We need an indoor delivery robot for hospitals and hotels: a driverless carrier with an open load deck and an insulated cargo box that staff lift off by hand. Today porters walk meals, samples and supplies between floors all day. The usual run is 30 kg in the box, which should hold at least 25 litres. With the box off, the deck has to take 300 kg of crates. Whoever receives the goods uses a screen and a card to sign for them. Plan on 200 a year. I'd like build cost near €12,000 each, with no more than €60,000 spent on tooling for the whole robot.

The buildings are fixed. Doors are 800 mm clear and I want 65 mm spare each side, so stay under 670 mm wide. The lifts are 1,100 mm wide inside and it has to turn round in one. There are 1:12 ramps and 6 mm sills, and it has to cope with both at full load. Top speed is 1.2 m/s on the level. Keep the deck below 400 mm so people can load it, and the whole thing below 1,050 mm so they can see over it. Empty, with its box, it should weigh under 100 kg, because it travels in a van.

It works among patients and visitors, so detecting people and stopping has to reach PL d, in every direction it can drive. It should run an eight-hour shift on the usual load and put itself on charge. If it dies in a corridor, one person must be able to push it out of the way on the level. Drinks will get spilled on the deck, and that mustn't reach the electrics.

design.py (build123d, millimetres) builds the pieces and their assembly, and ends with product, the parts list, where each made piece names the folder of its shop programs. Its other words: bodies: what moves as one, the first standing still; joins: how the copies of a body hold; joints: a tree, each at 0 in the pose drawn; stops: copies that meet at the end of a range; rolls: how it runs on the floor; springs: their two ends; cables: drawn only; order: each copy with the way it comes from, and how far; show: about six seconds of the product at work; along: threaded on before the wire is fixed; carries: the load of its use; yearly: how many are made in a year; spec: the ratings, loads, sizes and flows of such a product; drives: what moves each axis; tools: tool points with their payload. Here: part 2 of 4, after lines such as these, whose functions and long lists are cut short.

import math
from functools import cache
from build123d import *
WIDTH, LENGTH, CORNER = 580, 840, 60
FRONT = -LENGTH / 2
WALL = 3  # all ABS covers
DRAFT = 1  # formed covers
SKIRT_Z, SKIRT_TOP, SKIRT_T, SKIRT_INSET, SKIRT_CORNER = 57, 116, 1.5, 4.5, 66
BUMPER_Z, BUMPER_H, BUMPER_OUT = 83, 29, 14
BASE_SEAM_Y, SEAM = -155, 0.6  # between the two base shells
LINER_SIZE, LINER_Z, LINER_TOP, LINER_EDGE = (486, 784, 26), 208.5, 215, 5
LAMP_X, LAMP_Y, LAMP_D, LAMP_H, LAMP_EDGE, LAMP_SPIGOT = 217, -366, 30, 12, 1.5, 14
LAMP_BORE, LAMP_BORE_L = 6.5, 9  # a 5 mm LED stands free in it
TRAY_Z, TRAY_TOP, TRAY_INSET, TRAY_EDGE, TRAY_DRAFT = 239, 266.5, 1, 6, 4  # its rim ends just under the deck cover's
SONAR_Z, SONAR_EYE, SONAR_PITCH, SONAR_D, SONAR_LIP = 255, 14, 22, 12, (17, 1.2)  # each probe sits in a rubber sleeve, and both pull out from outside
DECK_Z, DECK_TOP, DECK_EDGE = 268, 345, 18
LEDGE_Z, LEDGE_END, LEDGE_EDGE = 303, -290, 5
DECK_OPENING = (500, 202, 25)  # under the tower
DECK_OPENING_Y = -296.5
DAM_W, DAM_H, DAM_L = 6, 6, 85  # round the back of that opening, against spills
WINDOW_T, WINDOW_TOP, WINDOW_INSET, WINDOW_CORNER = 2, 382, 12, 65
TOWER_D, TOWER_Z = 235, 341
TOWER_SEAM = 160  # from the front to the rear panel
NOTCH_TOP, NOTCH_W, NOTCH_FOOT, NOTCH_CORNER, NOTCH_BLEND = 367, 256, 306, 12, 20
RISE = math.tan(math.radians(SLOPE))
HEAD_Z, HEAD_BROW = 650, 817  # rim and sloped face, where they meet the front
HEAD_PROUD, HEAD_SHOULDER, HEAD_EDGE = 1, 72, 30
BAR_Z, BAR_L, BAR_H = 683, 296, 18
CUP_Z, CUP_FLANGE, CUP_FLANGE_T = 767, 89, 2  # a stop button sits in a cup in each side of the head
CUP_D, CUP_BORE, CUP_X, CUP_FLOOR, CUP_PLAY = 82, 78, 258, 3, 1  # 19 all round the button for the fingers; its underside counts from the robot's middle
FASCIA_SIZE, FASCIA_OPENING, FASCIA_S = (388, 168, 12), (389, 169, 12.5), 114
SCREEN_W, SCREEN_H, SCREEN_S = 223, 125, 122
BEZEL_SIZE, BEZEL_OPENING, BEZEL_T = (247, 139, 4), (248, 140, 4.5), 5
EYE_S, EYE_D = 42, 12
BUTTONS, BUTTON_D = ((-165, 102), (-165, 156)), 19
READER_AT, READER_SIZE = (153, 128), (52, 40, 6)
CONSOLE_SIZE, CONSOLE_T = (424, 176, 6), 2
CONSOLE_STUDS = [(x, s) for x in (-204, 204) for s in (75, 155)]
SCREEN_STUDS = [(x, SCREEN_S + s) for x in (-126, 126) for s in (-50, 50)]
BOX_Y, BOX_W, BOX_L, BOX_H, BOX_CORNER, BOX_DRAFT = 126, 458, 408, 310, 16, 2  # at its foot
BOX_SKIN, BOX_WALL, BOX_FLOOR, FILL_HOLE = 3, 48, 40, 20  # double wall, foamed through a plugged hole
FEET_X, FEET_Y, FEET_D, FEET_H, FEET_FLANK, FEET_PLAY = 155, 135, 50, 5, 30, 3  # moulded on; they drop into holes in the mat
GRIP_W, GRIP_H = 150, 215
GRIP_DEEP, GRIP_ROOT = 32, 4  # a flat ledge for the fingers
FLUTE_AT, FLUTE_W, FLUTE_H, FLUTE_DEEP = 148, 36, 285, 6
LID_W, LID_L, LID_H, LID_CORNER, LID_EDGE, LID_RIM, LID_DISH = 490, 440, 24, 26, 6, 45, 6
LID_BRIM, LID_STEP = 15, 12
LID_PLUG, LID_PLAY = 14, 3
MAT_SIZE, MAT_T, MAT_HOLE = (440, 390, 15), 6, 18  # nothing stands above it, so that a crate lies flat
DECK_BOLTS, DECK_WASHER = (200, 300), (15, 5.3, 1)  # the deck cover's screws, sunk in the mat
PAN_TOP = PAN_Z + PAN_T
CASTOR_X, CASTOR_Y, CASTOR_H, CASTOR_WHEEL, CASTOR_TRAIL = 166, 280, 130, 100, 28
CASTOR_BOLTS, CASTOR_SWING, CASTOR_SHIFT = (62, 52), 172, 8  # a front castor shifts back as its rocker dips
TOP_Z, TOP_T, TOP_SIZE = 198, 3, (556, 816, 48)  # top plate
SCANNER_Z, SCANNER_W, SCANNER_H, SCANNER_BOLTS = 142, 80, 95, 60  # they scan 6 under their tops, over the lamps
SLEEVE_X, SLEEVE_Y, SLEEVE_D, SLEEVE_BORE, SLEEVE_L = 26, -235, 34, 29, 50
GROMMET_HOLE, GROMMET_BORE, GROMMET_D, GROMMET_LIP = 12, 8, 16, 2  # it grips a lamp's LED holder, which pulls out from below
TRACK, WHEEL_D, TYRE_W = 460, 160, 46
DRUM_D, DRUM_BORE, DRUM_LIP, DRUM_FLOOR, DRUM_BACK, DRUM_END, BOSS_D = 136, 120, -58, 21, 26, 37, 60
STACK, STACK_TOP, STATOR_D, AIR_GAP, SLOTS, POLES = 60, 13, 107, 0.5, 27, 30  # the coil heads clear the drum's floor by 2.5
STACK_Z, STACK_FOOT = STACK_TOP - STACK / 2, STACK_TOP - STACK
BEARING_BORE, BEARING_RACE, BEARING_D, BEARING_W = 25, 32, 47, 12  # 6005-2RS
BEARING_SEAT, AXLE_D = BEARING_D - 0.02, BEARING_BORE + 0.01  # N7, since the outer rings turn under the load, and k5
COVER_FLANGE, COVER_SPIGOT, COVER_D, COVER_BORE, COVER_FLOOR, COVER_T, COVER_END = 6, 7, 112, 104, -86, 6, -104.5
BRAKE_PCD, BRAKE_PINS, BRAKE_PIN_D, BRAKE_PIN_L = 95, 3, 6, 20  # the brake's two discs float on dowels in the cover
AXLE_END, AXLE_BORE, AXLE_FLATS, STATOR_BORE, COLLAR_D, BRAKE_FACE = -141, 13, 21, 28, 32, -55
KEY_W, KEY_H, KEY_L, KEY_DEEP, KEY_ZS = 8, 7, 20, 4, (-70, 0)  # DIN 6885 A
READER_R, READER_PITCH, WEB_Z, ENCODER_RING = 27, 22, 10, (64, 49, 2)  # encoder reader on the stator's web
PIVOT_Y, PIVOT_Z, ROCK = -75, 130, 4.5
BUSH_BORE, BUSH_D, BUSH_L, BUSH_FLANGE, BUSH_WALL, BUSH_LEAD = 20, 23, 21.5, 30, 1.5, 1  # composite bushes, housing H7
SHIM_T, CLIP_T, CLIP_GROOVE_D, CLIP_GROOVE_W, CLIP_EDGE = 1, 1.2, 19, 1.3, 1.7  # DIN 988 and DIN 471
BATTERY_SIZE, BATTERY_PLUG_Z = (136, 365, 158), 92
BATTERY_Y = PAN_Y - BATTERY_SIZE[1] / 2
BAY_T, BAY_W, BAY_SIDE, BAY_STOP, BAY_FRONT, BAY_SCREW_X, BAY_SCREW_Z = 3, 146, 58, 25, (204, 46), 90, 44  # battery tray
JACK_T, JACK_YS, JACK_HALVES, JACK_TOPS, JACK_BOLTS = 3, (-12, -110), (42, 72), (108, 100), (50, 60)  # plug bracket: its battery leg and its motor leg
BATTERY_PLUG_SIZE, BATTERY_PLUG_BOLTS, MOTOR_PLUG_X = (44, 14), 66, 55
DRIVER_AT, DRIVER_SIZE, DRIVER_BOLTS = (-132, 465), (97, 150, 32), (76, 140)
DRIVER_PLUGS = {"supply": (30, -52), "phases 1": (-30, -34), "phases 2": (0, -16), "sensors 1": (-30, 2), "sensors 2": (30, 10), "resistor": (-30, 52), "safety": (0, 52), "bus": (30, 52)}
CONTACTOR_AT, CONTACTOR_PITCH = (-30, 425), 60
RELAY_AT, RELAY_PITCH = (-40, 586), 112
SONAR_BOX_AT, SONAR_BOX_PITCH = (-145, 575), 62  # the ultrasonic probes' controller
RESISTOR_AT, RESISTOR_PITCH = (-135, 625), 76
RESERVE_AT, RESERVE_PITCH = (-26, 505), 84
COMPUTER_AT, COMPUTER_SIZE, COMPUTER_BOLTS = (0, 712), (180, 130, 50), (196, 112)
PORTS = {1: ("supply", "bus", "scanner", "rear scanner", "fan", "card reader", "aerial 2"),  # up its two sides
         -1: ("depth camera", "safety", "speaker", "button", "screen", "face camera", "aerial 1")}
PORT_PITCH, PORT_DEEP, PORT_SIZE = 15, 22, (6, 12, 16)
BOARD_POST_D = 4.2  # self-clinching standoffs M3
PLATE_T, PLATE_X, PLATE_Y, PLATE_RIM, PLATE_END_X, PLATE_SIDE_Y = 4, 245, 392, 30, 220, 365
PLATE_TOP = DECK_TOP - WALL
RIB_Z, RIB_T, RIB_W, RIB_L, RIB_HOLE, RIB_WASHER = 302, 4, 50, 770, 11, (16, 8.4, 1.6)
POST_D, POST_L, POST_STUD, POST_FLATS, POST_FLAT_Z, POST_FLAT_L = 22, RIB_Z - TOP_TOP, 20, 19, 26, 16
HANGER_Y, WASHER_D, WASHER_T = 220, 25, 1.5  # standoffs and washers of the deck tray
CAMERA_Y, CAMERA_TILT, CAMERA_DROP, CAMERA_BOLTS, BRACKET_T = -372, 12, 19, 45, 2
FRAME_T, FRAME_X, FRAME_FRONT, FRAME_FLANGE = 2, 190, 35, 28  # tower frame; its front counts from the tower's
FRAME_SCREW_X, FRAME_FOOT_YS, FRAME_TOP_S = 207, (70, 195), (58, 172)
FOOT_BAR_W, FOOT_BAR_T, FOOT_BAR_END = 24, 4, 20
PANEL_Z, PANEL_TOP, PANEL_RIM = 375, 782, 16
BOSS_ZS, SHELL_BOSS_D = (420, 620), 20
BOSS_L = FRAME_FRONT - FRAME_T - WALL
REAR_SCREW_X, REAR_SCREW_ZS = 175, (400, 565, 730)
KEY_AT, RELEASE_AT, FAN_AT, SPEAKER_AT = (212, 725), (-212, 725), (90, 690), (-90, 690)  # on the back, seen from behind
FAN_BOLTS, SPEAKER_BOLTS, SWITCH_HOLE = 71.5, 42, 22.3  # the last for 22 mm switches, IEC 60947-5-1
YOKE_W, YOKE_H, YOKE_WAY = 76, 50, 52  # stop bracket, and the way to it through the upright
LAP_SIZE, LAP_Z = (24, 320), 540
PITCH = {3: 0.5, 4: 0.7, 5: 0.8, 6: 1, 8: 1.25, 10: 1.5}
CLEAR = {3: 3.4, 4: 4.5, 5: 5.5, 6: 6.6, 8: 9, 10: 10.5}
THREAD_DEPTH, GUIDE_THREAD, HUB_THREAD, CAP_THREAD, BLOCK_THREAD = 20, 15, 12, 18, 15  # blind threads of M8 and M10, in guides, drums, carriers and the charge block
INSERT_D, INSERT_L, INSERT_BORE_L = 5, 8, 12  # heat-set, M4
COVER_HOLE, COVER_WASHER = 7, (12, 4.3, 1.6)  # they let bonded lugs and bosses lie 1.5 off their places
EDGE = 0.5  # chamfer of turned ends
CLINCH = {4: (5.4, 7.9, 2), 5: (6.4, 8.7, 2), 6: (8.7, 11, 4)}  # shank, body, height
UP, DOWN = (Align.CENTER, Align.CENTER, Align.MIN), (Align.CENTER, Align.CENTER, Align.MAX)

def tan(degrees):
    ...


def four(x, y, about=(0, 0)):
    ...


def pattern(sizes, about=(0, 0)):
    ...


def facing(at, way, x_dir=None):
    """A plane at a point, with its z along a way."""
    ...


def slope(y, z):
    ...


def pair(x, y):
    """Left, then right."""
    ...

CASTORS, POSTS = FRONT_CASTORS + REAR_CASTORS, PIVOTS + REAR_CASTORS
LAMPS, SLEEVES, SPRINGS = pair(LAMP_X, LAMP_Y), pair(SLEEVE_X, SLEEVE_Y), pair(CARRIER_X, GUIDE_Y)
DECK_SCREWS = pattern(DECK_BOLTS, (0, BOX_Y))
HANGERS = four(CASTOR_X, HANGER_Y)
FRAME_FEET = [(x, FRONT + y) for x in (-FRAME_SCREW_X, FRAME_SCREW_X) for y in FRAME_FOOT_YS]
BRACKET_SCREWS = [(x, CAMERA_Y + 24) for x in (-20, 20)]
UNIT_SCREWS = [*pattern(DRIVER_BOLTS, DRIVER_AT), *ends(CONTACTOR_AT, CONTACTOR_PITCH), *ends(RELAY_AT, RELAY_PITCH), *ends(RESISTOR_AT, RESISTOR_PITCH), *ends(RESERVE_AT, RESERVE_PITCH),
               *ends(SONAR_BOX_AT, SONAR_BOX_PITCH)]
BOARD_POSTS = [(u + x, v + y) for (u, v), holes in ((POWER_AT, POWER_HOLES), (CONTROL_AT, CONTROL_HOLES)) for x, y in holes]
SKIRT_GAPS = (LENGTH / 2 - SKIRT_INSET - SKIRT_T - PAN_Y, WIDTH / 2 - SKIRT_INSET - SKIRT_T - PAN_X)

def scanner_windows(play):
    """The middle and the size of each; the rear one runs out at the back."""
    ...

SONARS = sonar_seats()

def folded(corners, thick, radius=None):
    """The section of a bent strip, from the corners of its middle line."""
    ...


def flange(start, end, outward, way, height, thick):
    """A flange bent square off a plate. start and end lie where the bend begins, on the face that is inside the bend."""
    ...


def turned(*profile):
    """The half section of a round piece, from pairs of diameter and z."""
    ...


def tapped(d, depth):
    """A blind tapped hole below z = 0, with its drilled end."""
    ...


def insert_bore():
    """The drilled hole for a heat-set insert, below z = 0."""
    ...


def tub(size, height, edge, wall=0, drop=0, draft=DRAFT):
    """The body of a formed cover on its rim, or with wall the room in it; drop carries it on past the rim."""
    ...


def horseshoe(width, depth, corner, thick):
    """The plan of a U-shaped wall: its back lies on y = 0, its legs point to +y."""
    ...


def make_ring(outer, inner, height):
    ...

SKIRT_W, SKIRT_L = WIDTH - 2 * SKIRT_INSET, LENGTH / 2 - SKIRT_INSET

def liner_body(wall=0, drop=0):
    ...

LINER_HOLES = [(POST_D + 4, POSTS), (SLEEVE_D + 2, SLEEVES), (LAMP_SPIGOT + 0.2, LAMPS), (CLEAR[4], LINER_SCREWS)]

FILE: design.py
LINER_WINDOWS = scanner_windows(3)


def make_gap_liner():
    with BuildPart() as liner:
        add(liner_body())
        add(liner_body(WALL, 1), mode=Mode.SUBTRACT)
        with BuildSketch():
            for d, places in LINER_HOLES:
                with Locations(*places):
                    Circle(d / 2)
            for place, size in LINER_WINDOWS:
                with Locations(place):
                    RectangleRounded(*size)
        extrude(amount=LINER_TOP - LINER_Z, mode=Mode.SUBTRACT)
    return liner.part


def make_corner_lamp():
    with BuildPart() as lamp:
        Cylinder(LAMP_D / 2, LAMP_H, align=UP)
        chamfer(lamp.edges().sort_by(Axis.Z)[-1], LAMP_EDGE)
        Cylinder(LAMP_SPIGOT / 2, WALL, align=DOWN)
        revolve(turned((0, -WALL), (LAMP_BORE, -WALL), (LAMP_BORE, LAMP_BORE_L - WALL), (0, LAMP_BORE_L - WALL + LAMP_BORE / 2 / tan(59))), Axis.Z, mode=Mode.SUBTRACT)
    return lamp.part


# ---- Deck

POST_RELIEF_D, POST_RELIEF_L = 7.7, 3


def make_deck_post():
    with BuildPart() as post:
        revolve(turned((0, -POST_STUD), (8, -POST_STUD), (10, 1 - POST_STUD), (10, -POST_RELIEF_L), (POST_RELIEF_D, -POST_RELIEF_L), (POST_RELIEF_D, 0),
                       (POST_D - 1, 0), (POST_D, 0.5), (POST_D, POST_L - 0.5), (POST_D - 1, POST_L), (0, POST_L)), Axis.Z)
        with Locations((0, 0, POST_L)):
            add(tapped(8, THREAD_DEPTH), mode=Mode.SUBTRACT)
        with Locations(*((i * (POST_FLATS / 2 + 5), 0, POST_FLAT_Z) for i in (-1, 1))):
            Box(10, POST_D, POST_FLAT_L, mode=Mode.SUBTRACT)
    return post.part


def make_deck_rib():
    x, top = (RIB_W - RIB_T) / 2, PLATE_TOP - PLATE_T - RIB_Z
    with BuildPart() as rib:
        extrude(Plane.XZ * folded([(-x, top), (-x, RIB_T / 2), (x, RIB_T / 2), (x, top)], RIB_T), RIB_L / 2, both=True)
        with Locations((0, PIVOT_Y), (0, CASTOR_Y)):
            Hole(RIB_HOLE / 2)
        with GridLocations(0, 2 * HANGER_Y, 1, 2):
            Hole(CLINCH[6][0] / 2)
    return rib.part


def make_deck_plate():
    """Its top lies on z = 0."""
    x = PLATE_X - 2 * PLATE_T
    with BuildPart() as plate:
        with BuildSketch():
            Polygon((-x, 0), (x, 0), (x, PLATE_SIDE_Y), (PLATE_END_X, PLATE_Y), (-PLATE_END_X, PLATE_Y), (-x, PLATE_SIDE_Y), align=None)
            mirror(about=Plane.XZ)
            with Locations((0, CAMERA_Y - 20)):  # notch for the depth camera
                RectangleRounded(120, 56, 6, mode=Mode.SUBTRACT)
            with Locations((0, SLEEVE_Y - 25)):  # way for the harness
                RectangleRounded(220, 120, 20, mode=Mode.SUBTRACT)
            for d, places in ((22, POSTS), (CLINCH[6][0], FRAME_FEET), (CLINCH[5][0], DECK_SCREWS), (CLINCH[4][0], BRACKET_SCREWS)):
                with Locations(*places):
                    Circle(d / 2, mode=Mode.SUBTRACT)
        extrude(amount=-PLATE_T)
        for i in (-1, 1):
            add(flange((i * x, -PLATE_SIDE_Y, -PLATE_T), (i * x, PLATE_SIDE_Y, -PLATE_T), (i, 0, 0), (0, 0, -1), PLATE_RIM, PLATE_T))
    return plate.part


def camera_seat():
    """The front face of the camera bracket's leg, from the bracket's origin."""
    tilt = math.radians(CAMERA_TILT)
    way = Vector(0, -math.cos(tilt), -math.sin(tilt))
    return facing(Vector(0, CAMERA_DROP * math.tan(tilt), BRACKET_T / 2 - CAMERA_DROP) + way * BRACKET_T / 2, tuple(way))


def make_camera_bracket():
    drop = CAMERA_DROP + 9
    with BuildPart() as bracket:
        extrude(Plane.YZ * folded([(34, BRACKET_T / 2), (0, BRACKET_T / 2), (drop * tan(CAMERA_TILT), BRACKET_T / 2 - drop)], BRACKET_T), 32, both=True)
        with Locations(*((x, y - CAMERA_Y, BRACKET_T) for x, y in BRACKET_SCREWS)):
            Hole(CLEAR[4] / 2, BRACKET_T)
        with Locations(camera_seat()), GridLocations(CAMERA_BOLTS, 0, 2, 1):
            Hole(CLEAR[3] / 2, BRACKET_T)
    return bracket.part


def tray_body(wall=0, drop=0):
    return tub((WIDTH - 2 * TRAY_INSET, LENGTH - 2 * TRAY_INSET, CORNER - TRAY_INSET), TRAY_TOP - TRAY_Z, TRAY_EDGE, wall, drop, TRAY_DRAFT)


TRAY_PLACE = Pos(0, 0, TRAY_TOP) * Rot(0, 180, 0)
TRAY_HOLES = [(POST_D + 6, POSTS), (SLEEVE_D + 4, SLEEVES), (CLEAR[6], HANGERS)]
TRAY_EYES = [TRAY_PLACE.inverse() * seat for seat in SONARS]


def make_deck_tray():
    """Stands on its rim, as it is formed; in the robot it hangs the other way up."""
    with BuildPart() as tray:
        add(tray_body())
        add(tray_body(WALL, 1), mode=Mode.SUBTRACT)
        for d, places in TRAY_HOLES:
            with Locations(*places):
                Hole(d / 2)
        with Locations(*TRAY_EYES):
            Hole(SONAR_EYE / 2, 2 * WALL)
    return tray.part


def deck_body(wall=0, drop=0):
    ledge, step = LEDGE_Z - DECK_Z - wall, LEDGE_END + wall
    with BuildPart() as body:
        add(tub((WIDTH, LENGTH, CORNER), DECK_TOP - DECK_Z, DECK_EDGE, wall, drop))
        with BuildSketch(Plane.YZ) as cut:
            Polygon((FRONT - 10, ledge), (step, ledge), (step + 60 * tan(3), ledge + 60), (FRONT - 10, ledge + 60), align=None)
            fillet(cut.vertices().sort_by_distance((step, ledge))[0], 6 + wall)
        extrude(amount=WIDTH, both=True, mode=Mode.SUBTRACT)
        borders = [edge for face in body.faces(Select.LAST) if face.bounding_box().min.Z > ledge - 0.1 and face.bounding_box().max.Y < step + 5 for edge in face.edges()]
        fillet([edge for edge in borders if borders.count(edge) == 1], LEDGE_EDGE - wall)
    return body.part


def make_deck_cover():
    with BuildPart() as cover:
        add(deck_body())
        add(deck_body(WALL, 1), mode=Mode.SUBTRACT)
        with BuildSketch():
            with Locations((0, DECK_OPENING_Y)):
                RectangleRounded(*DECK_OPENING)
            with Locations(*DECK_SCREWS):
                Circle(COVER_HOLE / 2)
        extrude(amount=DECK_TOP - DECK_Z, mode=Mode.SUBTRACT)
    return cover.part


def make_deck_dam():
    """Its back lies on y = 0, its legs point to +y."""
    with BuildPart() as dam:
        extrude(horseshoe(DECK_OPENING[0] + 2 * DAM_W, DAM_L, DECK_OPENING[2] + DAM_W, DAM_W), DAM_H, dir=(0, 0, 1))
    return dam.part


def make_deck_mat():
    with BuildPart() as mat:
        with BuildSketch():
            RectangleRounded(*MAT_SIZE)
            with Locations(*four(FEET_X, FEET_Y)):
                Circle(FEET_D / 2 + FEET_PLAY, mode=Mode.SUBTRACT)
            with Locations(*pattern(DECK_BOLTS)):
                Circle(MAT_HOLE / 2, mode=Mode.SUBTRACT)
        extrude(amount=MAT_T)
    return mat.part


# ---- Tower: y counts from its front

def upright(side):
    """Its web's inner face lies on x = 0, its foot on z = 0."""
    bend = 2 * FRAME_T
    front, back = FRAME_FRONT + bend, TOWER_D - WALL - bend
    top = slope(0, HEAD_BROW - PLATE_TOP).offset(-WALL - CONSOLE_T - bend)
    low, high = (top.from_local_coords((0, s)) for s in FRAME_TOP_S)
    shoulder = REAR_SCREW_ZS[-1] + 18 - PLATE_TOP
    with BuildPart() as post:
        with BuildSketch(Plane.YZ):
            Polygon((front + 10, bend), (back - 10, bend), (back, 15), (back, shoulder), (high.Y, high.Z), (low.Y, low.Z), (front, low.Z - 25), (front, 15), align=None)
            with Locations(*(((front + back) / 2, z) for z in (125, 300))):
                RectangleRounded(120, 140, 20, mode=Mode.SUBTRACT)
            with Locations((TOWER_D / 2, CUP_Z - PLATE_TOP)):
                Circle(YOKE_WAY / 2, mode=Mode.SUBTRACT)
        extrude(amount=FRAME_T)
        out = Vector(FRAME_T, 0, 0)
        add(flange((FRAME_T, front + 10, bend), (FRAME_T, back - 10, bend), (0, 0, -1), (1, 0, 0), FRAME_FLANGE, FRAME_T))
        add(flange((FRAME_T, front, 15), (FRAME_T, front, low.Z - 25), (0, -1, 0), (1, 0, 0), FRAME_FLANGE, FRAME_T))
        add(flange(low + out, high + out, top.z_dir, (1, 0, 0), FRAME_FLANGE - 4, FRAME_T))
        add(flange((0, back, 15), (0, back, shoulder), (0, 1, 0), (-1, 0, 0), FRAME_FLANGE, FRAME_T))
        with Locations(*((FRAME_SCREW_X - FRAME_X, y, FRAME_T) for y in FRAME_FOOT_YS)):
            Hole(CLEAR[6] / 2, FRAME_T)
        with Locations(*(facing((FRAME_SCREW_X - FRAME_X, FRAME_FRONT, z - PLATE_TOP), (0, -1, 0)) for z in BOSS_ZS)):
            Hole(COVER_HOLE / 2, FRAME_T)
        with Locations(*(facing((REAR_SCREW_X - FRAME_X, TOWER_D - WALL, z - PLATE_TOP), (0, 1, 0)) for z in REAR_SCREW_ZS)):
            Hole(CLINCH[4][0] / 2, FRAME_T)
        with Locations(top.offset(bend)), Locations(*((x - FRAME_X, s) for x, s in CONSOLE_STUDS[2:])):
            Hole(CLEAR[4] / 2, FRAME_T)
        if side < 0:
            mirror(about=Plane.YZ, mode=Mode.REPLACE)
    return post.part


def make_left_upright():
    return upright(1)


def make_right_upright():
    return upright(-1)


def make_foot_bar():
    """It clamps an upright's foot right up to the bend."""
    pitch = FRAME_FOOT_YS[1] - FRAME_FOOT_YS[0]
    with BuildPart() as bar:
        with BuildSketch():
            RectangleRounded(FOOT_BAR_W, pitch + 2 * FOOT_BAR_END, 3)
            with GridLocations(0, pitch, 1, 2):
                Circle(CLEAR[6] / 2, mode=Mode.SUBTRACT)
        extrude(amount=FOOT_BAR_T)
    return bar.part


def make_tower_panel():
    """Lies flat, as seen from behind: y runs up from its lower edge, and its back is z = 0. It carries and cools the electrics."""
    height, x = PANEL_TOP - PANEL_Z, FRAME_X + FRAME_FLANGE
    with BuildPart() as panel:
        with BuildSketch():
            Rectangle(2 * x, height, align=(Align.CENTER, Align.MIN))
            with Locations((0, -PANEL_Z)):
                with Locations(*pair(148, COMPUTER_AT[1])):
                    RectangleRounded(60, 100, 15, mode=Mode.SUBTRACT)
                for d, places in ((COVER_HOLE, [place for z in BOSS_ZS for place in pair(FRAME_SCREW_X, z)]), (BOARD_POST_D, BOARD_POSTS),
                                  (CLINCH[4][0], pattern(COMPUTER_BOLTS, COMPUTER_AT) + UNIT_SCREWS)):
                    with Locations(*places):
                        Circle(d / 2, mode=Mode.SUBTRACT)
        extrude(amount=-FRAME_T)
        for y, j in ((0, -1), (height, 1)):
            add(flange((-x, y, -FRAME_T), (x, y, -FRAME_T), (0, j, 0), (0, 0, -1), PANEL_RIM, FRAME_T))
    return panel.part


def seam_height(y):
    """The top edge of the tower's walls, just under the head's rim."""
    return HEAD_Z - 1.5 + RISE * y


def tower_wall(foot, way, depth):
    """A U-shaped wall with its face on y = 0 and its legs toward +y; way is 1 at the front and -1 at the back. Its top edge follows the head, square to the sheet."""
    start = 0 if way > 0 else TOWER_D
    inset = 0 if way > 0 else WALL
    top = lambda y: seam_height(start + way * y) - foot
    x, tall = WIDTH / 2 - CORNER, max(top(0), top(depth)) + 5
    with BuildPart() as wall:
        extrude(horseshoe(WIDTH, depth, CORNER, WALL), tall, dir=(0, 0, 1))
        with Locations((0, 0, top(inset))):
            Box(2 * x, 4 * WALL, tall, align=UP, mode=Mode.SUBTRACT)
        with BuildSketch(Plane.YZ):
            Polygon((CORNER, top(CORNER)), (depth + 1, top(depth + 1)), (depth + 1, tall + 1), (CORNER, tall + 1), align=None)
        extrude(amount=WIDTH, both=True, mode=Mode.SUBTRACT)
        for i in (-1, 1):
            for angle in map(math.radians, range(0, 91, 15)):
                out = Vector(i * math.sin(angle), -math.cos(angle), 0)
                z = top(CORNER - (CORNER - inset) * math.cos(angle))
                with BuildSketch(Plane(Vector(i * x, CORNER, z) + out * CORNER, x_dir=out, z_dir=out.cross(Vector(0, 0, 1)))):
                    Rectangle(4 * WALL, 100, align=(Align.CENTER, Align.MIN))
            loft(mode=Mode.SUBTRACT)
    return wall.part


def make_tower_shell():
    with BuildPart() as shell:
        add(tower_wall(TOWER_Z, 1, TOWER_SEAM))
        with BuildSketch(Plane.XZ) as notch:
            Polygon((-NOTCH_FOOT / 2, 0), (NOTCH_FOOT / 2, 0), (NOTCH_W / 2, NOTCH_TOP - TOWER_Z), (-NOTCH_W / 2, NOTCH_TOP - TOWER_Z), align=None)
            Rectangle(NOTCH_FOOT + 2 * NOTCH_BLEND, WALL, align=(Align.CENTER, Align.MAX))
            fillet(notch.vertices().group_by(Axis.Y)[-1], NOTCH_CORNER)
            fillet([notch.vertices().sort_by_distance(corner)[0] for corner in pair(NOTCH_FOOT / 2, 0)], NOTCH_BLEND)
        extrude(amount=-WALL, mode=Mode.SUBTRACT)
    return shell.part


REAR_Z = DECK_TOP + 0.8


def make_rear_panel():
    with BuildPart() as panel:
        add(tower_wall(REAR_Z, -1, TOWER_D - TOWER_SEAM - SEAM))
        with BuildSketch(Plane.XZ), Locations((0, -REAR_Z)):
            for d, places in ((SWITCH_HOLE, [KEY_AT, RELEASE_AT]), (CLEAR[4], pattern((FAN_BOLTS, FAN_BOLTS), FAN_AT)), (CLEAR[3], pattern((SPEAKER_BOLTS, SPEAKER_BOLTS), SPEAKER_AT)),
                              (CLEAR[4], [(x, z) for x in (-REAR_SCREW_X, REAR_SCREW_X) for z in REAR_SCREW_ZS])):
                with Locations(*places):
                    Circle(d / 2)
            for at, d, rows in ((FAN_AT, 74, 4), (SPEAKER_AT, 42, 2)):  # grilles
                for k in range(-rows, rows + 1):
                    with Locations((at[0], at[1] + 8 * k)):
                        SlotOverall(round(math.sqrt(d * d - (16 * k) ** 2)), 4)
            with Locations((0, 420)), GridLocations(80, 10, 3, 4):  # air inlet
                SlotOverall(66, 4)
        extrude(amount=-WALL, mode=Mode.SUBTRACT)
    return panel.part


def make_stop_bracket():
    """It takes a blow on a stop button to the upright; its face lies on z = 0."""
    x, depth = (YOKE_W - FRAME_T) / 2, CUP_X - FRAME_X - FRAME_T
    with BuildPart() as bracket:
        extrude(Plane.XZ * folded([(-x, -depth), (-x, -FRAME_T / 2), (x, -FRAME_T / 2), (x, -depth)], FRAME_T), YOKE_H / 2, both=True)
        Hole(SWITCH_HOLE / 2)
    return bracket.part


def cup_profiles():
    """Outside from the floor, and bore from the mouth; the flange lies just off the head's side."""
    neck = round(WIDTH / 2 + HEAD_PROUD - (CUP_Z - CUP_FLANGE / 2 - HEAD_Z) * tan(DRAFT) + 0.1 - CUP_X, 1)
    mouth = neck + CUP_FLANGE_T
    return ([(CUP_D - 2, 0), (CUP_D, 1), (CUP_D, neck), (CUP_FLANGE, neck), (CUP_FLANGE, mouth - 1), (CUP_FLANGE - 2, mouth)],
            [(CUP_BORE + 2, mouth), (CUP_BORE, mouth - 1), (CUP_BORE, CUP_FLOOR), (SWITCH_HOLE, CUP_FLOOR), (SWITCH_HOLE, 0)])


def make_stop_cup():
    outside, bore = cup_profiles()
    return make_revolved(*outside, *bore)


def make_seam_lap():
    with BuildPart() as lap:
        with BuildSketch():
            RectangleRounded(*LAP_SIZE, 3)
        extrude(amount=WALL)
    return lap.part


def make_camera_window():
    with BuildPart() as window:
        extrude(horseshoe(WIDTH - 2 * WINDOW_INSET, LEDGE_END - FRONT - WALL - 1, WINDOW_CORNER, WINDOW_T), WINDOW_TOP - LEDGE_Z - 0.6, dir=(0, 0, 1))
        fillet(window.edges().filter_by(Axis.X).group_by(Axis.Y)[-1].group_by(Axis.Z)[0], 6)
    return window.part


def make_shell_boss():
    with BuildPart() as boss:
        Cylinder(SHELL_BOSS_D / 2, BOSS_L, align=DOWN)
        chamfer(boss.edges().sort_by(Axis.Z)[-1], EDGE)
        add(insert_bore(), mode=Mode.SUBTRACT)
    return boss.part


def head_body(wall=0, drop=10):
    """The origin lies on the rim, in the middle of the front."""
    grow = HEAD_PROUD + drop * tan(DRAFT) - wall
    face = slope(0, HEAD_BROW - HEAD_Z)
    with BuildPart() as body:
        with BuildSketch(Plane.XY.offset(-drop)), Locations((0, TOWER_D / 2)):
            RectangleRounded(WIDTH + 2 * grow, TOWER_D + 2 * grow, CORNER + grow)
        extrude(amount=drop + 320, taper=DRAFT)
        with BuildSketch(Plane(face.origin, x_dir=face.x_dir, z_dir=-face.y_dir)), Locations((0, -300)):  # shoulders, along the slope
            RectangleRounded(WIDTH + 2 * (HEAD_PROUD - wall), 600 - 2 * wall, HEAD_SHOULDER - wall)
        extrude(amount=500, both=True, mode=Mode.INTERSECT)
        borders = [edge for crown in body.faces() if crown.normal_at().Z > 0.1 for edge in crown.edges()]
        fillet([edge for edge in borders if borders.count(edge) == 1], HEAD_EDGE - 0.9 * wall)
    return body.part


def make_head_shell():
    with BuildPart() as head:
        add(head_body())
        add(head_body(WALL, 11), mode=Mode.SUBTRACT)
        split(bisect_by=slope(0, 0))
        with BuildSketch(slope(0, HEAD_BROW - HEAD_Z)), Locations((0, FASCIA_S)):
            RectangleRounded(*FASCIA_OPENING)
        extrude(amount=-2 * WALL, mode=Mode.SUBTRACT)
        with BuildSketch(Plane.XZ), Locations((0, BAR_Z - HEAD_Z)):
            SlotOverall(BAR_L, BAR_H)
        extrude(amount=2 * WALL, both=True, mode=Mode.SUBTRACT)
        with Locations(Plane.YZ), Locations((TOWER_D / 2, CUP_Z - HEAD_Z)):
            Hole(CUP_D / 2 + CUP_PLAY)
    return head.part


SCREEN_OPENING = (SCREEN_W + 1, SCREEN_H + 1, 1.5)


def face_plate(size, opening):
    """Fascia or console plate, with the openings that both have."""
    with BuildSketch() as plate:
        with Locations((0, FASCIA_S)):
            RectangleRounded(*size)
        with Locations((0, SCREEN_S)):
            RectangleRounded(*opening, mode=Mode.SUBTRACT)
        with Locations((0, EYE_S)):
            Circle(EYE_D / 2 + 0.2, mode=Mode.SUBTRACT)
        with Locations(*BUTTONS):
            Circle(BUTTON_D / 2 + 0.15, mode=Mode.SUBTRACT)
    return plate.sketch


def make_fascia():
    with BuildPart() as fascia:
        extrude(face_plate(FASCIA_SIZE, BEZEL_OPENING), WALL)
    return fascia.part


def make_screen_bezel():
    """It stands proud of the fascia and guards the glass's edge."""
    with BuildPart() as bezel:
        with BuildSketch():
            RectangleRounded(*BEZEL_SIZE)
            RectangleRounded(*SCREEN_OPENING, mode=Mode.SUBTRACT)
        extrude(amount=BEZEL_T)
    return bezel.part


def make_console_plate():
    with BuildPart() as plate:
        with BuildSketch():
            add(face_plate(CONSOLE_SIZE, SCREEN_OPENING))
            with Locations(READER_AT):
                RectangleRounded(READER_SIZE[0] + 3, READER_SIZE[1] + 3, 2, mode=Mode.SUBTRACT)
            with Locations(*CONSOLE_STUDS, *SCREEN_STUDS):
                Circle(4 / 2, mode=Mode.SUBTRACT)
        extrude(amount=CONSOLE_T)
    return plate.part


# ---- Cargo box

BOX_RIM, BOX_FOOT, BOX_LIP, BOX_ROOT = 8, 6, 7, 2
MOUTH_W, MOUTH_L = (size + 2 * BOX_H * tan(BOX_DRAFT) - 2 * BOX_WALL for size in (BOX_W, BOX_L))


BOX_FILL, LID_FILL = Pos(0, 0, FEET_H) * Rot(180, 0, 0), Pos(0, 0, -LID_PLUG) * Rot(180, 0, 0)  # the fill holes face down; the box's lies in a dimple
FILL_HEAD, FILL_DEEP, FILL_BARB, FILL_FINGERS = (24, 1.5), 8.7, 0.4, 6  # their plugs

def dimple(grow, root, tip):
    """A shallow cone on z = 0, blended into a collar under it: a foot, or a hollow in the bottom. grow makes it so much larger all round."""
    radius = FEET_D / 2 + grow * tan(45 - FEET_FLANK / 2)
    with BuildPart() as cone:
        with Locations((0, 0, grow)):
            Cylinder(FEET_D / 2 + 2 * BOX_FOOT, 1, align=DOWN)
            Cone(radius, radius - FEET_H * tan(FEET_FLANK), FEET_H, align=UP)
        fillet(cone.faces().sort_by(Axis.Z)[-1].edges(), tip + grow)
        fillet(cone.faces().filter_by(Plane.XY).sort_by(Axis.Z)[1].inner_wires()[0].edges(), root - grow)
    return cone.part


@cache
def box_body(skin=0):
    """The double wall as one lump, or with skin the room in it."""
    with BuildPart() as box:
        with BuildSketch(Plane.XY.offset(skin)):
            RectangleRounded(BOX_W - 2 * skin, BOX_L - 2 * skin, BOX_CORNER - skin)
        extrude(amount=BOX_H - 2 * skin, taper=-BOX_DRAFT)
        with BuildSketch(Plane.XY.offset(BOX_H)):
            RectangleRounded(MOUTH_W + 2 * skin, MOUTH_L + 2 * skin, 25 + skin)
        extrude(amount=BOX_FLOOR - BOX_H - skin, taper=BOX_DRAFT, mode=Mode.SUBTRACT)
        fillet(box.faces().sort_by(Axis.Z)[-1].edges(), BOX_RIM - skin)
        fillet(box.faces().filter_by(Plane.XY).sort_by(Axis.Z)[1].edges(), 12 + skin)
        sides = [Rot(0, 0, 90 * k) * Pos(0, -(BOX_L, BOX_W)[k % 2] / 2, 0) * Rot(90 + BOX_DRAFT, 0, 0) for k in range(4)]
        for places, width, height, deep, root in (([0], GRIP_W, GRIP_H, GRIP_DEEP, GRIP_ROOT), ([-FLUTE_AT, FLUTE_AT], FLUTE_W, FLUTE_H, FLUTE_DEEP, FLUTE_DEEP + 1)):
            with BuildPart(mode=Mode.PRIVATE) as recess:
                Box(width + 2 * skin, 2 * (height + skin), 2 * (deep + 2 + skin))
                fillet(recess.edges(), root + skin)
            with Locations(*sides), Locations(*((x, 0, 2) for x in places)):
                add(recess.part, mode=Mode.SUBTRACT)
        walls = box.faces().filter_by(GeomType.PLANE).filter_by(lambda face: face.center().Z > skin + 1 and face.normal_at().Z < 0).sort_by(SortBy.AREA)[-4:]
        flat = [edge for wall in walls for edge in wall.edges()]
        fillet([edge for edge in box.edges() if edge in flat and skin + 1 < edge.center().Z < FLUTE_H + 10 and min(abs(edge.center().X), abs(edge.center().Y)) < FLUTE_AT + FLUTE_W], BOX_LIP - skin)
        fillet(box.faces().sort_by(Axis.Z)[0].edges(), BOX_FOOT - skin)
        with Locations(*four(FEET_X, FEET_Y)), Locations(Rot(180, 0, 0)):
            add(dimple(-skin, BOX_ROOT, BOX_FOOT))
        add(dimple(skin, BOX_FOOT, BOX_ROOT), mode=Mode.SUBTRACT)
    return box.part


def double_wall(body, fill):
    with BuildPart() as shell:
        add(body())
        add(body(BOX_SKIN), mode=Mode.SUBTRACT)
        with Locations(fill):
            Hole(FILL_HOLE / 2, 2 * BOX_SKIN)
    return shell.part


def make_cargo_box():
    return double_wall(box_body, BOX_FILL)


@cache
def lid_body(skin=0):
    with BuildPart() as lid:
        with BuildSketch(Plane.XY.offset(skin)):
            RectangleRounded(LID_W - 2 * skin, LID_L - 2 * skin, LID_CORNER - skin)
        extrude(amount=LID_BRIM - 2 * skin, taper=DRAFT)
        fillet(lid.faces().filter_by(Plane.XY).edges(), LID_EDGE - skin)
        with BuildSketch(Plane.XY.offset(LID_BRIM - skin)):
            RectangleRounded(LID_W - 2 * (LID_STEP + skin), LID_L - 2 * (LID_STEP + skin), LID_CORNER - LID_STEP - skin)
        extrude(amount=LID_H - LID_BRIM, taper=5)
        fillet(lid.faces().sort_by(Axis.Z)[-1].edges(), LID_EDGE - skin)
        fillet(lid.faces().filter_by(Plane.XY).sort_by(Axis.Z)[1].inner_wires()[0].edges(), BOX_ROOT + skin)
        with BuildSketch(Plane.XY.offset(skin)):
            RectangleRounded(MOUTH_W - 2 * (LID_PLAY + skin), MOUTH_L - 2 * (LID_PLAY + skin), 25 - LID_PLAY - skin)
        extrude(amount=-LID_PLUG, taper=5)
        fillet(lid.faces().sort_by(Axis.Z)[0].edges(), 7 - skin)
        fillet(lid.faces().filter_by(Plane.XY).sort_by(Axis.Z)[1].inner_wires()[0].edges(), 1 + skin)
        with BuildPart(mode=Mode.PRIVATE) as dish:  # it stiffens the top
            with BuildSketch(Plane.XY.offset(LID_H + 4)):
                RectangleRounded(LID_W - 2 * (LID_RIM - skin), LID_L - 2 * (LID_RIM - skin), 20 + skin)
            extrude(amount=-LID_DISH - 4 - skin, taper=5)
            fillet(dish.faces().sort_by(Axis.Z)[0].edges(), 6 + skin)
        add(dish.part, mode=Mode.SUBTRACT)
        fillet(lid.faces().sort_by(Axis.Z)[-1].inner_wires()[0].edges(), LID_EDGE - skin)
    return lid.part


def make_box_lid():
    return double_wall(lid_body, LID_FILL)


def make_foam(body, fill):
    """It rises in the double wall while a jig holds the skins, insulates, and carries the inner floor; the sprue is scooped out for the plug."""
    with BuildPart() as foam:
        add(body(BOX_SKIN))
        with Locations(fill):
            Hole(FILL_HOLE / 2 + 1, FILL_DEEP + 1)
    return foam.part


# ---- Bought: fasteners and small parts

SOCKET_HEADS = {"ISO4762": {4: (7, 4, 3), 6: (10, 6, 5), 8: (13, 8, 6)},  # head diameter, height and key
                "ISO7380": {3: (5.7, 1.65, 2), 4: (7.6, 2.2, 2.5), 5: (9.5, 2.75, 3), 6: (10.5, 3.3, 4), 8: (14, 4.4, 5)},
                "ISO10642": {3: (6.72, 1.86, 2)}}
LOCK_NUTS = {3: (5.5, 2.4, 4), 4: (7, 3.2, 5)}  # ISO 10511: across flats, height of the hexagon and in all
STANDOFFS = {"Skirt standoff": (5, SKIRT_GAPS[0], 8, 8), "Side standoff": (5, SKIRT_GAPS[1], 8, 8),  # thread, length, stud and across flats
             "Tray standoff": (6, RIB_Z - TRAY_Z - WALL, 10, 10)}
PIN_WASHER, FERRULE_WASHER, WAVE_WASHER = (28, 8.4, 5), (9, 3.2, 0.8), (7, 3.2, 0.5)


@cache
def make_screw(name):
    standard, size = name.split()
    d, length = map(int, size[1:].split("x"))
    head, high, key = SOCKET_HEADS[standard][d]
    crown = {"ISO4762": [(d, 0), (head, 0), (head, 0.9 * high), (0.9 * head, high), (0, high)],
             "ISO7380": [(d, 0), (head, 0), (head, 0.15 * high), (0.85 * head, 0.6 * high), (0.6 * head, high), (0, high)],
             "ISO10642": [(d, -high), (head, 0), (0, 0)]}[standard]
    with BuildPart() as screw:
        revolve(turned((0, -length), (0.8 * d, -length), (d, 0.1 * d - length), *crown), Axis.Z)
        with BuildSketch(Plane.XY.offset(crown[-1][1])):
            RegularPolygon(key / 2, 6, major_radius=False)
        extrude(amount=-0.55 * high, mode=Mode.SUBTRACT)
    return screw.part


def make_lock_nut(d):
    flats, hexagon, height = LOCK_NUTS[d]
    with BuildPart() as nut:
        with BuildSketch():
            RegularPolygon(flats / 2, 6, major_radius=False)
        extrude(amount=hexagon)
        Cylinder(0.45 * flats, height, align=UP)
        Hole(d / 2)
    return nut.part


def make_revolved(*profile):
    with BuildPart() as piece:
        revolve(turned(*profile), Axis.Z)
    return piece.part


def make_clinch_nut(d):
    shank, body, height = CLINCH[d]
    return make_revolved((d, -0.9), (shank, -0.9), (shank, 0), (body, 0), (body, height), (d, height))


def make_clinch_stud():
    return make_revolved((0, 0), (4, 0), (4, 9.5), (3.1, 10), (0, 10))


def make_standoff(d, length, stud, flats):
    with BuildPart() as standoff:
        Cylinder(0.59 * flats, length, align=UP)
        chamfer(standoff.edges().filter_by(GeomType.CIRCLE), 0.08 * flats)
        with BuildSketch():
            RegularPolygon(flats / 2, 6, major_radius=False, rotation=30)
        extrude(amount=length, mode=Mode.INTERSECT)
        with Locations((0, 0, length)):
            Cylinder(d / 2, 2 * d, align=DOWN, mode=Mode.SUBTRACT)
        Cylinder(d / 2 - 0.65 * PITCH[d], 1.5 * PITCH[d], align=DOWN)  # undercut
        with Locations((0, 0, -1.5 * PITCH[d])):
            Cylinder(d / 2, stud - 1.5 * PITCH[d], align=DOWN)
        chamfer(standoff.edges().group_by(Axis.Z)[0], 0.6 * PITCH[d])
    return standoff.part


def make_key():
    with BuildPart() as key:
        with BuildSketch():
            SlotOverall(KEY_L, KEY_W)
        extrude(amount=KEY_H)
    return key.part


def make_bush():
    end = BUSH_WALL - BUSH_L
    return make_revolved((BUSH_BORE + 2, BUSH_WALL), (BUSH_BORE, BUSH_WALL - 1), (BUSH_BORE, end), (BUSH_D - 0.4, end), (BUSH_D, end + 0.6), (BUSH_D, 0),
                         (BUSH_FLANGE, 0), (BUSH_FLANGE, BUSH_WALL))


def make_circlip():
    inner, lug, back, gap = CLIP_GROOVE_D / 2, 4, 2.6, 3.6
    across = (gap + lug) / 2
    with BuildPart() as clip:
        with BuildSketch():
            with Locations((0, 0.2 * back)):
                Circle(inner + 0.8 * back)
            with Locations(*pair(across, -0.6 * inner)):
                Rectangle(lug, inner + lug, align=(Align.CENTER, Align.MAX))
            Circle(inner + lug, mode=Mode.INTERSECT)
            Circle(inner, mode=Mode.SUBTRACT)
            Rectangle(gap, inner + 2 * lug, align=(Align.CENTER, Align.MAX), mode=Mode.SUBTRACT)
            with Locations(*pair(across, -math.sqrt((inner + lug / 2) ** 2 - across ** 2))):
                Circle(1, mode=Mode.SUBTRACT)  # for the pliers
        extrude(amount=CLIP_T)
    return clip.part


def make_dowel(d, length):
    return make_revolved((0, 0), (0.8 * d, 0), (d, 0.1 * d), (d, length - 0.1 * d), (0.8 * d, length), (0, length))


def make_insert():
    return make_revolved((4, 0), (4, -INSERT_L), (INSERT_D, -INSERT_L), (INSERT_D, 0))


def make_o_ring():
    with BuildPart() as ring:
        Torus(59, 1)
    return ring.part


def make_grommet():
    """Its bead snaps through the top plate."""
    end = -TOP_T - GROMMET_LIP
    return make_revolved((GROMMET_BORE, GROMMET_LIP), (GROMMET_BORE, end), (GROMMET_HOLE - 1, end), (GROMMET_HOLE + 1.2, -TOP_T), (GROMMET_HOLE, -TOP_T),
                         (GROMMET_HOLE, 0), (GROMMET_D, 0), (GROMMET_D - 1, GROMMET_LIP))


def make_fill_plug():
    (head, high), shank = FILL_HEAD, FILL_HOLE - 0.1
    with BuildPart() as plug:
        revolve(turned((0, high), (head - 2, high), (head, high - 0.3), (head, 0), (shank, 0), (shank, -BOX_SKIN), (FILL_HOLE + 2 * FILL_BARB, -BOX_SKIN - 0.2),
                       (shank - 1, -FILL_DEEP), (shank - 2.4, -FILL_DEEP), (shank - 2.4, 0), (0, 0)), Axis.Z)
        with Locations((0, 0, -0.8)), PolarLocations(FILL_HOLE / 2, FILL_FINGERS):
            Box(FILL_HOLE / 2, 2, FILL_DEEP, align=DOWN, mode=Mode.SUBTRACT)
    return plug.part


def make_bumper_edge():
    """A switching edge, bent to the skirt."""
    x, y = SKIRT_W / 2, SKIRT_L - 3
    with BuildPart() as edge:
        with BuildLine() as path:
            FilletPolyline((x, y), (x, 0), (-x, 0), (-x, y), radius=SKIRT_CORNER)
        with BuildSketch(Plane((x, y, 0), x_dir=(1, 0, 0), z_dir=(0, -1, 0))) as section:
            Rectangle(BUMPER_OUT, BUMPER_H, align=(Align.MIN, Align.CENTER))
            fillet(section.vertices().group_by(Axis.X)[-1], BUMPER_OUT - 3)
        sweep(path=path.line)
    return edge.part


# ---- Bought: motor kit, brake, encoder, tyre and castor

YOKE_IN, YOKE_OUT, COIL_OVER, KEYWAY = 33, 38, 5.5, 3.3
READER_SCREWS = [(-READER_R, j * READER_PITCH / 2) for j in (-1, 1)]


def make_stator():
    with BuildPart() as stator:
        with BuildSketch(Plane.XY.offset(STACK_Z)):
            Circle(STATOR_D / 2)
            Circle(STATOR_D / 2 - 2.5, mode=Mode.SUBTRACT)
            with PolarLocations(STATOR_D / 2, SLOTS, 180 / SLOTS):
                Rectangle(8, 2.4, mode=Mode.SUBTRACT)
            Circle(YOKE_OUT)
            with PolarLocations((YOKE_OUT + STATOR_D / 2 - 2) / 2, SLOTS):
                Rectangle(STATOR_D / 2 - YOKE_OUT, 4.4)
            Circle(YOKE_IN, mode=Mode.SUBTRACT)
        extrude(amount=STACK / 2, both=True)
        with Locations((0, 0, WEB_Z)):
            Cylinder(YOKE_IN, 5, align=DOWN)
        with Locations((0, 0, STACK_TOP)):
            Cylinder(20, 25, align=DOWN)
        with BuildSketch():
            Circle(STATOR_BORE / 2)
            Rectangle(STATOR_BORE / 2 + KEYWAY, KEY_W, align=(Align.MIN, Align.CENTER))
            with PolarLocations(READER_R - 1, 3, 180):
                Circle(4.5)
            with Locations(*READER_SCREWS):
                Circle(3 / 2)
        extrude(amount=STACK, both=True, mode=Mode.SUBTRACT)
    return stator.part


def make_windings():
    with BuildPart() as coil:
        with BuildSketch(Plane.YZ.offset(YOKE_OUT + 1)), Locations((0, STACK_Z)):
            RectangleRounded(8.6, STACK + 2 * COIL_OVER, 3)
            Rectangle(4.6, STACK + 0.2, mode=Mode.SUBTRACT)
        extrude(amount=11)
    with BuildPart() as windings:
        with Locations((0, 0, STACK_FOOT - 3)):
            add(make_ring(2 * YOKE_OUT + 14, 2 * YOKE_OUT + 6, 2))  # links between the coils
        with PolarLocations(0, SLOTS):
            add(coil.part)
    return windings.part


def make_hall_board():
    with BuildPart() as board:
        with BuildSketch():
            Circle(YOKE_OUT)
            Circle(YOKE_IN - 1, mode=Mode.SUBTRACT)
            with Locations((-YOKE_OUT, 0)):
                Rectangle(40, 56, mode=Mode.INTERSECT)
        extrude(amount=-4)
    return board.part


def make_magnet_ring():
    inner = STATOR_D / 2 + AIR_GAP
    with BuildPart() as ring:
        with BuildSketch(Plane.XY.offset(STACK_Z)):
            Circle(DRUM_BORE / 2 - 0.05)  # room for the adhesive
            Circle(inner, mode=Mode.SUBTRACT)
            with PolarLocations(inner, POLES):
                Rectangle(6, 1.2, mode=Mode.SUBTRACT)
        extrude(amount=STACK / 2, both=True)
    return ring.part


BRAKE_D, BRAKE_HUB, DISC_T, DISC_PLAY, DISC_ZS, ARMATURE_Z, ARMATURE_GAP = 84, 50, 3, 0.1, (-82.5, -77.5), -70.4, 0.2
BRAKE_HOLES = [(place.position.X, place.position.Y) for place in PolarLocations(BRAKE_PCD / 2, BRAKE_PINS)]


def make_brake_body():
    """Coil, armature, middle plate and counter plate, keyed on the axle between its shoulder and a bearing."""
    bore = AXLE_D + 0.03
    with BuildPart() as body:
        revolve(turned((bore, COVER_FLOOR), (COLLAR_D, COVER_FLOOR), (COLLAR_D, COVER_FLOOR + 1), (BRAKE_D, COVER_FLOOR + 1), (BRAKE_D, BRAKE_FACE), (bore, BRAKE_FACE)), Axis.Z)
        for z, width in (*((z - DISC_PLAY, DISC_T + 2 * DISC_PLAY) for z in DISC_ZS), (ARMATURE_Z, ARMATURE_GAP)):
            with Locations((0, 0, z)):
                add(make_ring(BRAKE_D + 2, BRAKE_HUB, width), mode=Mode.SUBTRACT)
        with Locations((0, 0, BRAKE_FACE)):
            Box(BEARING_BORE / 2 + KEYWAY, KEY_W, BRAKE_FACE - KEY_ZS[0] + KEY_L / 2 + 1, align=(Align.MIN, Align.CENTER, Align.MAX), mode=Mode.SUBTRACT)
    return body.part


def make_brake_disc():
    """Its notches slide along the cover's dowels, so that it finds its own place between the plates."""
    with BuildPart() as disc:
        with BuildSketch():
            Circle(COVER_BORE / 2 - 0.5)
            Circle(BRAKE_HUB / 2 + 2, mode=Mode.SUBTRACT)
            with PolarLocations(BRAKE_PCD / 2 + 5, 2 * BRAKE_PINS):
                SlotCenterToCenter(10, BRAKE_PIN_D + 0.1, mode=Mode.SUBTRACT)
        extrude(amount=DISC_T)
    return disc.part


def make_encoder_reader():
    with BuildPart() as reader:
        with BuildSketch():
            SlotCenterToCenter(READER_PITCH, 7, rotation=90)
        extrude(amount=2)
        Box(9, 13, DRUM_FLOOR - WEB_Z - 2.5, align=UP)
        with GridLocations(0, READER_PITCH, 1, 2):
            Hole(CLEAR[3] / 2)
    return reader.part


def make_tyre():
    with BuildPart() as tyre:
        Cylinder(WHEEL_D / 2, TYRE_W)
        fillet(tyre.edges().filter_by(GeomType.CIRCLE), 7)
        Hole(DRUM_D / 2 + 0.05)  # room for the adhesive
    return tyre.part


CASTOR_PLATE_T, CASTOR_RACE, CASTOR_FORK, CASTOR_AXLE = 8, 17, 26, 10
CASTOR_DROP = CASTOR_H - CASTOR_WHEEL / 2


def make_castor_plate():
    with BuildPart() as plate:
        with BuildSketch():
            RectangleRounded(CASTOR_BOLTS[0] + 20, CASTOR_BOLTS[1] + 20, 8)
            with Locations(*pattern(CASTOR_BOLTS)):
                Circle(8 / 2, mode=Mode.SUBTRACT)
        extrude(amount=-CASTOR_PLATE_T)
        revolve(turned((0, -1), (0, -CASTOR_RACE - 8), (26, -CASTOR_RACE - 8), (26, -CASTOR_RACE - 5.1), (18, -CASTOR_RACE - 5.1), (18, -CASTOR_RACE), (58, -CASTOR_RACE), (58, -1)), Axis.Z)
        Hole(10, 7)  # hollow king pin
    return plate.part


def make_castor_fork():
    top = -CASTOR_RACE - 0.05
    with BuildPart() as fork:
        with BuildSketch(Plane.XY.offset(top)):
            RectangleRounded(2 * CASTOR_FORK + 6, 56, 8)
            Circle(9.05, mode=Mode.SUBTRACT)
        extrude(amount=-5)
        for i in (-1, 1):
            with BuildSketch(Plane.YZ.offset(i * (CASTOR_FORK + 1.5))):
                Polygon((-20, top - 1), (CASTOR_TRAIL - 10, -CASTOR_DROP - 6), (CASTOR_TRAIL + 11, -CASTOR_DROP + 4), (20, top - 1), align=None)
                with Locations((CASTOR_TRAIL, -CASTOR_DROP)):
                    Circle(12)
            extrude(amount=1.5, both=True)
        with Locations((0, CASTOR_TRAIL, -CASTOR_DROP)):
            Cylinder(CASTOR_AXLE / 2, 2 * CASTOR_FORK + 14, rotation=(0, 90, 0))
    return fork.part


def make_castor_wheel():
    half = [(16, 1.5), (CASTOR_WHEEL - 6, 1.5), (CASTOR_WHEEL, 4.5), (CASTOR_WHEEL, 21), (CASTOR_WHEEL - 6, 24), (CASTOR_WHEEL - 20, 24), (CASTOR_WHEEL - 24, 21), (26, 21), (22, CASTOR_FORK - 0.1), (CASTOR_AXLE + 0.1, CASTOR_FORK - 0.1)]
    return make_revolved(*[(d, -z) for d, z in half[::-1]], *half)


# ---- Bought: electrics

BATTERY_SOCKET, PLUG_NOSE, PLUG_TAIL, PLUG_FLANGE = (56, 14, 24), 10, 16, (80, 24, 3)
SOCKET_TAIL, SOCKET_NOSE, MOTOR_PLUG_L = 22, 15, 55
CONTACTOR_H, RELAY_H, RESISTOR_H, RESERVE_H, SONAR_BOX_H, HEADER_H, FOOT_T = 62, 100, 26, 42, 22, 10, 4


def make_battery():
    with BuildPart() as pack:
        Box(*BATTERY_SIZE, align=UP)
        fillet(pack.edges(), 4)
        with Locations((0, -BATTERY_SIZE[1] / 2 - BATTERY_SOCKET[1], BATTERY_PLUG_Z - PAN_TOP - BAY_T)):
            Box(*BATTERY_SOCKET, align=(Align.CENTER, Align.MIN, Align.CENTER))
            Box(BATTERY_PLUG_SIZE[0] + 0.2, 2 * PLUG_NOSE + 2, BATTERY_PLUG_SIZE[1] + 0.2, mode=Mode.SUBTRACT)
    return pack.part


def make_battery_plug():
    """z runs toward the battery; its nose floats and finds the socket."""
    reach = BATTERY_Y - BATTERY_SIZE[1] / 2 - BATTERY_SOCKET[1] - JACK_YS[0] + PLUG_NOSE
    with BuildPart() as plug:
        with Locations((0, 0, -PLUG_TAIL)):
            Box(*BATTERY_PLUG_SIZE, PLUG_TAIL + reach, align=UP)
        chamfer(plug.faces().sort_by(Axis.Z)[-1].edges(), 2)
        with BuildSketch():
            RectangleRounded(*PLUG_FLANGE[:2], 3)
            with GridLocations(BATTERY_PLUG_BOLTS, 0, 2, 1):
                Circle(CLEAR[4] / 2, mode=Mode.SUBTRACT)
        extrude(amount=PLUG_FLANGE[2])
    return plug.part


def make_motor_socket():
    return make_revolved((0, -SOCKET_TAIL), (18, -SOCKET_TAIL), (18, -13), (22, -13), (22, 0), (28, 0), (28, 3), (22, 3), (22, SOCKET_NOSE), (0, SOCKET_NOSE))


def make_motor_plug():
    return make_revolved((0, SOCKET_NOSE), (22, SOCKET_NOSE), (22, 5), (27, 5), (27, 22), (22, 24), (22, MOTOR_PLUG_L - 10), (16, MOTOR_PLUG_L), (0, MOTOR_PLUG_L))


def make_motor_driver():
    width, length, height = DRIVER_SIZE
    with BuildPart() as driver:
        with BuildSketch():
            RectangleRounded(width, length, 3)
            with Locations(*pattern(DRIVER_BOLTS)):
                Circle(CLEAR[4] / 2, mode=Mode.SUBTRACT)
        extrude(amount=FOOT_T)
        Box(width, length - 24, height, align=UP)
        with Locations((0, 0, height)):
            with Locations(*DRIVER_PLUGS.values()):
                Box(24, 12, HEADER_H, align=UP)
            with Locations((0, 31)), GridLocations(8, 0, 10, 1):
                Box(4, 24, 3, align=DOWN, mode=Mode.SUBTRACT)
    return driver.part


def foot_plate(pitch, width):
    with BuildSketch() as foot:
        RectangleRounded(pitch + 12, width, 4)
        with GridLocations(pitch, 0, 2, 1):
            Circle(CLEAR[4] / 2, mode=Mode.SUBTRACT)
    return foot.sketch


def make_contactor():
    with BuildPart() as contactor:
        extrude(foot_plate(CONTACTOR_PITCH, 24), FOOT_T)
        Cylinder(21, CONTACTOR_H - 10, align=UP)
        with GridLocations(24, 0, 2, 1):
            Cylinder(4, CONTACTOR_H, align=UP)
    return contactor.part


def make_safety_relay():
    with BuildPart() as relay:
        extrude(foot_plate(RELAY_PITCH, 45), FOOT_T)
        Box(96, 67.5, RELAY_H, align=UP)
        with Locations((0, 0, RELAY_H)):
            Box(96, 14, 4, align=UP)
    return relay.part


def make_brake_resistor():
    with BuildPart() as resistor:
        extrude(foot_plate(RESISTOR_PITCH, 28), FOOT_T)
        Box(RESISTOR_PITCH - 14, 28, RESISTOR_H, align=UP)
        with Locations((0, 0, RESISTOR_H)), GridLocations(0, 16, 1, 2):
            Box(RESISTOR_PITCH, 4, 6, align=DOWN, mode=Mode.SUBTRACT)
    return resistor.part


def make_reserve_battery():
    with BuildPart() as pack:
        Box(RESERVE_PITCH - 14, 76, RESERVE_H, align=UP)
        fillet(pack.edges().filter_by(Axis.Z), 4)
        extrude(foot_plate(RESERVE_PITCH, 24), FOOT_T)
    return pack.part


def make_scanner():
    with BuildPart() as scanner:
        with BuildSketch():
            RectangleRounded(SCANNER_W, SCANNER_W, 6)
        extrude(amount=SCANNER_H - 22)
        with Locations((0, 0, SCANNER_H - 22)):
            Cone(34, 37, 22, align=UP)
        with Locations(*pattern((SCANNER_BOLTS, SCANNER_BOLTS))):
            Cylinder(4 / 2, 8, align=UP, mode=Mode.SUBTRACT)
    return scanner.part


SONAR_DEEP, SONAR_SEAT, SONAR_BEAD = 19, 11, 0.6
SONAR_SOCKETS = [(10 * (-1) ** k, 18 - 4 * k) for k in range(len(SONARS))]


def make_sonar():
    """z = 0 lies on the outside of the wall; its lead plugs into its tail."""
    return make_revolved((0, -SONAR_DEEP), (8, -SONAR_DEEP), (8, -SONAR_SEAT), (SONAR_D, -SONAR_SEAT), (SONAR_D, 0.5), (SONAR_D - 1, 1), (0, 1))


def make_sonar_sleeve():
    """Its bead snaps through the wall."""
    (lip, high), bead = SONAR_LIP, -WALL - 0.2
    return make_revolved((SONAR_D, high), (SONAR_D, bead - 4), (SONAR_EYE - 0.6, bead - 4), (SONAR_EYE + 2 * SONAR_BEAD, bead), (SONAR_EYE, bead), (SONAR_EYE, 0), (lip, 0), (lip - 1, high))


def make_sonar_controller():
    with BuildPart() as controller:
        extrude(foot_plate(SONAR_BOX_PITCH, 24), FOOT_T)
        Box(SONAR_BOX_PITCH - 14, 44, SONAR_BOX_H - 2, align=UP)
        with Locations(*((x, y, SONAR_BOX_H) for x, y in SONAR_SOCKETS)):
            Box(7, 5, 2, align=DOWN)
    return controller.part


def make_depth_camera():
    with BuildPart() as camera:
        with BuildSketch():
            SlotOverall(90, 25)
        extrude(amount=25)
        with Locations(*((x, 0, 25) for x in (-32, -17, 0, 32))):
            Hole(4, 1)
        with GridLocations(CAMERA_BOLTS, 0, 2, 1):
            Cylinder(3 / 2, 5, align=UP, mode=Mode.SUBTRACT)
    return camera.part


def make_computer():
    width, height, depth = COMPUTER_SIZE
    with BuildPart() as computer:
        with BuildSketch():
            RectangleRounded(COMPUTER_BOLTS[0] + 14, COMPUTER_BOLTS[1] + 20, 4)
            with Locations(*pattern(COMPUTER_BOLTS)):
                Circle(CLEAR[4] / 2, mode=Mode.SUBTRACT)
        extrude(amount=2)
        Box(width, height, depth, align=UP)
        with Locations((0, 0, depth)), GridLocations(10, 0, 17, 1):
            Box(6, height, 12, align=DOWN, mode=Mode.SUBTRACT)
        with Locations((0, 0, PORT_DEEP)), GridLocations(width + PORT_SIZE[0], PORT_PITCH, 2, len(PORTS[1])):
            Box(*PORT_SIZE)
    return computer.part


SCREEN_DEEP = 12


def make_screen():
    """z = 0 lies against the console plate."""
    with BuildPart() as screen:
        Box(SCREEN_W + 11, SCREEN_H + 18, SCREEN_DEEP, align=DOWN)
        with BuildSketch():
            RectangleRounded(SCREEN_W, SCREEN_H, 1.5)
        extrude(amount=CONSOLE_T + WALL)
        with BuildSketch(), Locations(*((x, s - SCREEN_S) for x, s in SCREEN_STUDS)):
            RectangleRounded(20, 14, 2)
            Circle(CLEAR[4] / 2, mode=Mode.SUBTRACT)
        extrude(amount=-2)
    return screen.part


def make_face_camera():
    with BuildPart() as camera:
        Box(38, 14, 8, align=DOWN)
        Cylinder(EYE_D / 2, CONSOLE_T + WALL + 1, align=UP)
        with Locations((0, 0, CONSOLE_T + WALL + 1)):
            Hole(3.5, 1)
    return camera.part


def make_block(*size):
    with BuildPart() as block:
        Box(*size, align=DOWN)
    return block.part


BUTTON_DEEP, BUTTON_TAB, BUTTON_TRAVEL, STOP_DEEP, STOP_TRAVEL, SOLD_PANEL = 30, 7, 2.5, 47, 5, 2
FAN_T, SPEAKER_DEEP, LIGHT_T = 25, 32, 4


def make_button_body():
    tabs = [(-4.75, 0), (0, 0), (4.75, 0), (0, -4.75), (0, 4.75)]
    with BuildPart() as body:
        Cylinder(11, 2, align=UP)
        chamfer(body.edges().sort_by(Axis.Z)[-1], 0.8)
        Cylinder(BUTTON_D / 2, 16, align=DOWN)
        Cylinder(BUTTON_D / 2 - 1, BUTTON_DEEP, align=DOWN)
        with Locations(*((x, y, -BUTTON_DEEP) for x, y in tabs)):
            Box(0.5, 2.8, BUTTON_TAB, align=DOWN)
            with Locations((0, 0, 2 - BUTTON_TAB)):
                Cylinder(0.6, 1, rotation=(0, 90, 0), mode=Mode.SUBTRACT)
        with Locations((0, 0, 2)):
            Cylinder(16.9 / 2, 0.5, mode=Mode.SUBTRACT)  # light ring
        with Locations((0, 0, -0.6 - BUTTON_TRAVEL)):
            Cylinder(14.7 / 2, 9, align=UP, mode=Mode.SUBTRACT)
    return body.part


def make_button_cap():
    with BuildPart() as cap:
        with Locations((0, 0, -0.5)):
            Cylinder(14.5 / 2, 2.8, align=UP)
        fillet(cap.edges().sort_by(Axis.Z)[-1], 0.25)
    return cap.part


def make_button_nut():
    with BuildPart() as nut:
        with BuildSketch(Plane.XY.offset(-SOLD_PANEL)):
            RegularPolygon(11, 6, major_radius=False)
            Circle(BUTTON_D / 2 + 0.04, mode=Mode.SUBTRACT)
        extrude(amount=-3)
    return nut.part


def make_stop_body():
    with BuildPart() as body:
        Cylinder(29.5 / 2, 11, align=UP)
        fillet(body.edges().group_by(Axis.Z)[-1], 1.2)
        Cylinder(11, 13, align=DOWN)
        with Locations((0, 0, 11)):
            Cylinder(9.17, 2 * STOP_TRAVEL + 2, mode=Mode.SUBTRACT)
    return body.part
